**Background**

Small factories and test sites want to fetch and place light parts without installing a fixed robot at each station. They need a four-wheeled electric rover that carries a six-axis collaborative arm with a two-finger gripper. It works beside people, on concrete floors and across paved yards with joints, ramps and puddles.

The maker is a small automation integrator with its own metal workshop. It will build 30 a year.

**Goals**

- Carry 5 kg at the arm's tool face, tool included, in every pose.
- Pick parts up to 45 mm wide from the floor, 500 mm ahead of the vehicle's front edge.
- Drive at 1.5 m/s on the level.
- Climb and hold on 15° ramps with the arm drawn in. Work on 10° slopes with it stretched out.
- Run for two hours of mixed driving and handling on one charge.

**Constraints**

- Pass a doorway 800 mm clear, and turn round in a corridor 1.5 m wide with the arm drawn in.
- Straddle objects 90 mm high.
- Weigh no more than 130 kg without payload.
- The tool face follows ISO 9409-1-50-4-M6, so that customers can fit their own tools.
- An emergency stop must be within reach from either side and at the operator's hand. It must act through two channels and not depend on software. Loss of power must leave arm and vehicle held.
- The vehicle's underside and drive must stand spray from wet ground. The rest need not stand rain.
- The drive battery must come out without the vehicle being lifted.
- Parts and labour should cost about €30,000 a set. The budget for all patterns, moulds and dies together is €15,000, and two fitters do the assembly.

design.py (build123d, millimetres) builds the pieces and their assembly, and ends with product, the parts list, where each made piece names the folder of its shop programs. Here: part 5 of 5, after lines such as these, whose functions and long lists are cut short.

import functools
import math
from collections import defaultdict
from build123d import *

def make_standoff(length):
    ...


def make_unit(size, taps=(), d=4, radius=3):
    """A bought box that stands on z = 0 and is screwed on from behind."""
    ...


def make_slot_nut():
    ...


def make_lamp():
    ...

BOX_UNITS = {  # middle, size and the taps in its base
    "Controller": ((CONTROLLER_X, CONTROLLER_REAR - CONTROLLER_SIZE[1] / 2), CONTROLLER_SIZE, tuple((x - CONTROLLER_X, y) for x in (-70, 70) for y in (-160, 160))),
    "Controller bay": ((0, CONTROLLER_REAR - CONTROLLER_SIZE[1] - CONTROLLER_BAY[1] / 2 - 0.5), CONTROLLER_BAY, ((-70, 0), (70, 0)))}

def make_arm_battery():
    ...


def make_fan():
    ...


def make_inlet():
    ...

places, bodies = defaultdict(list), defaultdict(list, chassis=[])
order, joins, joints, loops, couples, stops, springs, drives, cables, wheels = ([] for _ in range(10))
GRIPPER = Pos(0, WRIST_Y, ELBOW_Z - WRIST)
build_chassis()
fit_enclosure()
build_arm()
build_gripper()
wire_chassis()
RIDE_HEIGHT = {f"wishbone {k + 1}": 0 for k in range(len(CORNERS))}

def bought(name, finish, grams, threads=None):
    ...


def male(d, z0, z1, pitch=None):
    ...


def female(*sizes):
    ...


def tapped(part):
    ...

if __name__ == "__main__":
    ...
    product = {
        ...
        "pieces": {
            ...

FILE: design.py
            "Controller": bought("robot controller, DC 22 to 60 V, with brake chopper, safety inputs and two safety relays", "#8d9198 paint", 11000, tapped(make_unit(*BOX_UNITS["Controller"][1:], 5))),
            "Controller bay": bought("plug and terminal bay of the robot controller", "#8d9198 paint", 1000, tapped(make_unit(*BOX_UNITS["Controller bay"][1:], 5))),
            "Arm battery": bought("lithium battery 48 V 8 Ah, 60 A peak, in a case with ears, with protection board, thermistor and an input for an on-off switch", "#27406b plastic", 2100, tapped(make_arm_battery())),
            "Breaker block": bought("DC breaker block 60 V: 25 A for the load, 10 A with a blocking diode for charging, and a 1 A fuse", "black plastic", 160),
            "Front lamp": bought("LED bar 24 V 3 W, white", "#dfe8ff plastic", 35, tapped(make_lamp())),
            "Rear lamp": bought("LED bar 24 V 2 W, red", "#ff3b22 plastic", 35, tapped(make_lamp())),
            "Voltmeter": bought("snap-in panel voltmeter 30 V", "#5a1414 plastic", 18),
            "Battery meter": bought("snap-in battery meter 8 to 70 V", "#2f6f62 plastic", 25),
            "Supply socket": bought("circular socket, 16 mm, 24 V 10 A with CAN and stop-loop pins", "nickel", 22, [male(16, 0, -18, 1)]),
            "Power button": bought("lit push button switch, 16 mm, 24 V 3 A", "stainless steel", 18, [male(16, 0, -18, 1)]),
            "Panel nut M16": bought("panel nut 16 x 1", "nickel", 2, [female(16, 0, 3, 1)]),
            "Panel nut M22": bought("panel nut 22 x 1", "black plastic", 2, [female(22, 0, 4, 1)]),
            "Stop button": bought("emergency stop switch, 22 mm, two NC contacts, 24 V 3 A", "#e0301e plastic", 45, [male(22, 3, -24, 1)]),
            "Stop guard": bought("guard for a 22 mm stop button", "#e8d02a plastic", 22),
            "Fan": bought("fan 80 x 15, 24 V 2 W, with threaded inserts", "black plastic", 55, tapped(make_fan())),
            "Fan guard": bought("wire fan guard 80", "chrome", 16),
            "Charge inlet": bought("lidded industrial connector, size 3A, 48 V 10 A", "#9a9c9e paint", 70, tapped(make_inlet())),
            "Aerial": bought("WLAN antenna with bulkhead socket", "black plastic", 14, [male(6, 0, -8)]),
            "Pendant": bought("teach pendant 24 V 10 W, 10 inch, with stop button", "#4a4d54 plastic", 900),
            "Pendant screen": bought("teach pendant 24 V 10 W, 10 inch, with stop button", "#15171a plastic", 120),
            "Pendant stop": bought("teach pendant 24 V 10 W, 10 inch, with stop button", "#e0301e plastic", 15),
            "Rail cap": bought("ribbed TPE end cap for a 15 x 40 profile", "black rubber", 2),
            "Slot nut": bought("slot nut for an 8 mm slot, 6 mm thread", "zinc steel", 10, tapped(make_slot_nut())),
            "Tube plug": bought("ribbed TPE plug for 19 mm tube", "black rubber", 2),
            "Standoff M3x12": bought("hexagon spacer, male and female 3 mm thread, 12 long", "brass", 2.4, [male(3, 0, -6), *tapped(make_standoff(12))]),
            "Standoff M3x25": bought("hexagon spacer, male and female 3 mm thread, 25 long", "brass", 5, [male(3, 0, -6), *tapped(make_standoff(25))]),
            "Standoff M3x40": bought("hexagon spacer, male and female 3 mm thread, 40 long", "brass", 8.5, [male(3, 0, -6), *tapped(make_standoff(40))]),
            "Insert M4": {"bought": "INSERT M4x6"},
            "Thin nut M6": {"bought": "ISO4035 M6"},
            "Thin nut M8": {"bought": "ISO4035 M8"},
            "Left-hand thin nut M8": bought("thin nut, 8 mm left-hand thread", "zinc steel", 3, [female(8, 0, 4)]),
            "Lock nut M3": {"bought": "ISO10511 M3"},
            "Lock nut M4": {"bought": "ISO10511 M4"},
            "Lock nut M6": {"bought": "ISO7040 M6"},
            "Washer M6": {"bought": "ISO7089 M6"},
            "Set screw M3x4": {"bought": "ISO4026 M3x4"},
            "Set screw M5x6": {"bought": "ISO4026 M5x6"},
            "Clinch nut M4": {"bought": "CLINCH M4"},
            "Clinch nut M5": {"bought": "CLINCH M5"},
            "Clinch nut M6": {"bought": "CLINCH M6"},
            "Button screw M3x8": {"bought": "ISO7380 M3x8", "finish": "stainless steel"},
            "Button screw M3x10": {"bought": "ISO7380 M3x10", "finish": "stainless steel"},
            "Button screw M4x10": {"bought": "ISO7380 M4x10", "finish": "stainless steel"},
            "Button screw M4x12": {"bought": "ISO7380 M4x12", "finish": "stainless steel"},
            "Button screw M4x8": {"bought": "ISO7380 M4x8", "finish": "stainless steel"},
            "Button screw M5x8": {"bought": "ISO7380 M5x8", "finish": "stainless steel"},
            "Button screw M5x10": {"bought": "ISO7380 M5x10", "finish": "stainless steel"},
            "Button screw M6x16": {"bought": "ISO7380 M6x16", "finish": "stainless steel"},
            "Cap screw M3x10": {"bought": "ISO4762 M3x10"},
            "Cap screw M3x12": {"bought": "ISO4762 M3x12"},
            "Cap screw M3x16": {"bought": "ISO4762 M3x16"},
            "Cap screw M3x20": {"bought": "ISO4762 M3x20"},
            "Cap screw M3x25": {"bought": "ISO4762 M3x25"},
            "Cap screw M3x6": {"bought": "ISO4762 M3x6"},
            "Cap screw M4x12": {"bought": "ISO4762 M4x12"},
            "Cap screw M4x20": {"bought": "ISO4762 M4x20"},
            "Cap screw M4x30": {"bought": "ISO4762 M4x30"},
            "Cap screw M4x40": {"bought": "ISO4762 M4x40"},
            "Cap screw M4x8": {"bought": "ISO4762 M4x8"},
            "Cap screw M5x14": {"bought": "ISO4762 M5x14"},
            "Cap screw M5x20": {"bought": "ISO4762 M5x20"},
            "Cap screw M5x8": {"bought": "ISO4762 M5x8"},
            "Cap screw M6x10": {"bought": "ISO4762 M6x10"},
            "Cap screw M6x20": {"bought": "ISO4762 M6x20"},
            "Cap screw M6x30": {"bought": "ISO4762 M6x30"},
            "Cap screw M6x35": {"bought": "ISO4762 M6x35"},
            "Cap screw M8x12": {"bought": "ISO4762 M8x12"},
            "Cap screw M8x25": {"bought": "ISO4762 M8x25"},
            "Flat screw M3x10": {"bought": "ISO10642 M3x10", "finish": "stainless steel"},
            "Flat screw M3x12": {"bought": "ISO10642 M3x12", "finish": "stainless steel"},
            "Flat screw M3x6": {"bought": "ISO10642 M3x6", "finish": "stainless steel"},
            "Flat screw M4x10": {"bought": "ISO10642 M4x10", "finish": "stainless steel"},
            "Flat screw M5x12": {"bought": "ISO10642 M5x12", "finish": "stainless steel"},
        },
        "bodies": bodies,
        "joins": joins,
        "joints": joints,
        "loops": loops,
        "couples": couples,
        "stops": stops,
        "springs": springs,
        "drives": drives,
        "tools": [{"on": "Tool flange-1", "at": GRIPPER.position, "payload_kg": 5}],
        "rolls": {"along": [0, -1, 0], "wheels": wheels},
        # 24 V, battery, 100 A fuse, contactor, a 30 A fuse each, and back by the negative bar: four wheel drivers, which draw 19 A each, and 42 A for seconds.
        # Each wheel driver: a 12 mm cable to its gearmotor, 3 x 4 mm2 and the brake's pair, and a lead to its encoder. The brake is open only while the driver has both supply and enable.
        # 24 V, battery, 5 A fuse: chassis board, which is lacquered; from it the lamps, contactor coil, voltmeter, power button, and CAN and enable to the wheel drivers.
        # Each kind of lead has a kind of plug of its own there.
        # 5 V and 3.3 V, chassis board, 0.5 A: logic, tilt sensor and radio receiver, which has a coaxial lead to an aerial in each fascia.
        # 24 V, battery, 10 A fuse: supply socket, by which the battery is charged, and CAN and the stop loop reach the controller.
        # 48 V, arm battery, switched by the button on the rear wall, 25 A breaker: controller; 1 A fuse: battery meter. Inlet, blocking diode, 10 A breaker: arm battery.
        # 24 V, controller, 2 A: fan and pendant.
        # 48 V, controller, limited to 15 A, with SAFE and CAN in one bundle of torsion-proof wires: foot, then the drive boards of J1 to J6 in a chain, then the tool board.
        # SAFE, 48 V, 1 A, from the controller through two safety relays in series: the only supply of the six brakes and of all gate drivers, and the enable of the tool's 24 V.
        # Each bundle ends in an XT30 plug and a latching 3-pin plug. It is made up and tested in its output tube, whose way its plugs pass. The motors have latching 6-pin plugs.
        # Each drive board: three half bridges to its motor, a switch in its brake's return, 12 V from SAFE for its gate drivers, 5 V for its two encoder readers.
        # 24 V, tool board, 3 A, on doubled pins: tool plug and gripper motor.
        # Stop loop, two channels: both deck buttons, then through the supply socket the controller's contacts for the pendant's button.
        # One channel feeds the contactor coil, the other the wheel drivers' enable, and either closes the wheel brakes.
        # Each also holds one of the safety relays. When either drops, the arm's brakes close and its bridges open, whatever the processors do and whatever the motors feed back.
        # The controller holds the rover to 0.3 m/s unless the arm is drawn in over the deck. Past the rated slope, the tilt sensor lets it drive only back the way it came.
        # The leads between battery, fuses, contactor and wheel drivers, and the battery meter's, are single wires; every other cable carries its own return.
        "cables": cables,
        "order": order,
        "show": [
            {"move": {"roll": 350, **RIDE_HEIGHT}, "seconds": 1.2},
            {"move": {"J1": 35, "J2": -48, "J3": 8, "J5": 40, "J6": 60}, "seconds": 1.4},
            {"move": {"grip": 150}, "seconds": 0.6},
            {"move": {"J1": -70, "J2": 10, "J3": 30, "J4": 70, "J5": -20, "J6": -120}, "seconds": 1.6},
            {"move": {"grip": 0}, "seconds": 0.5},
            {"move": {"J1": 0, "J2": 0, "J3": 0, "J4": 0, "J5": 0, "J6": 0, "roll": 0, **RIDE_HEIGHT}, "seconds": 1.4},
        ],
        "carries": [{"on": ["Tool flange-1"], "newtons": 50}],
        # The mass is an estimate: base 66, arm 21, controller 12, and 13 kg for enclosure, plate, pendant and gripper.
        "spec": {"grams": 112000, "volts": 24, "mates": [["Tool flange-1", "PCD 50"]]},  # the base has 24 V and the arm 48 V
    }
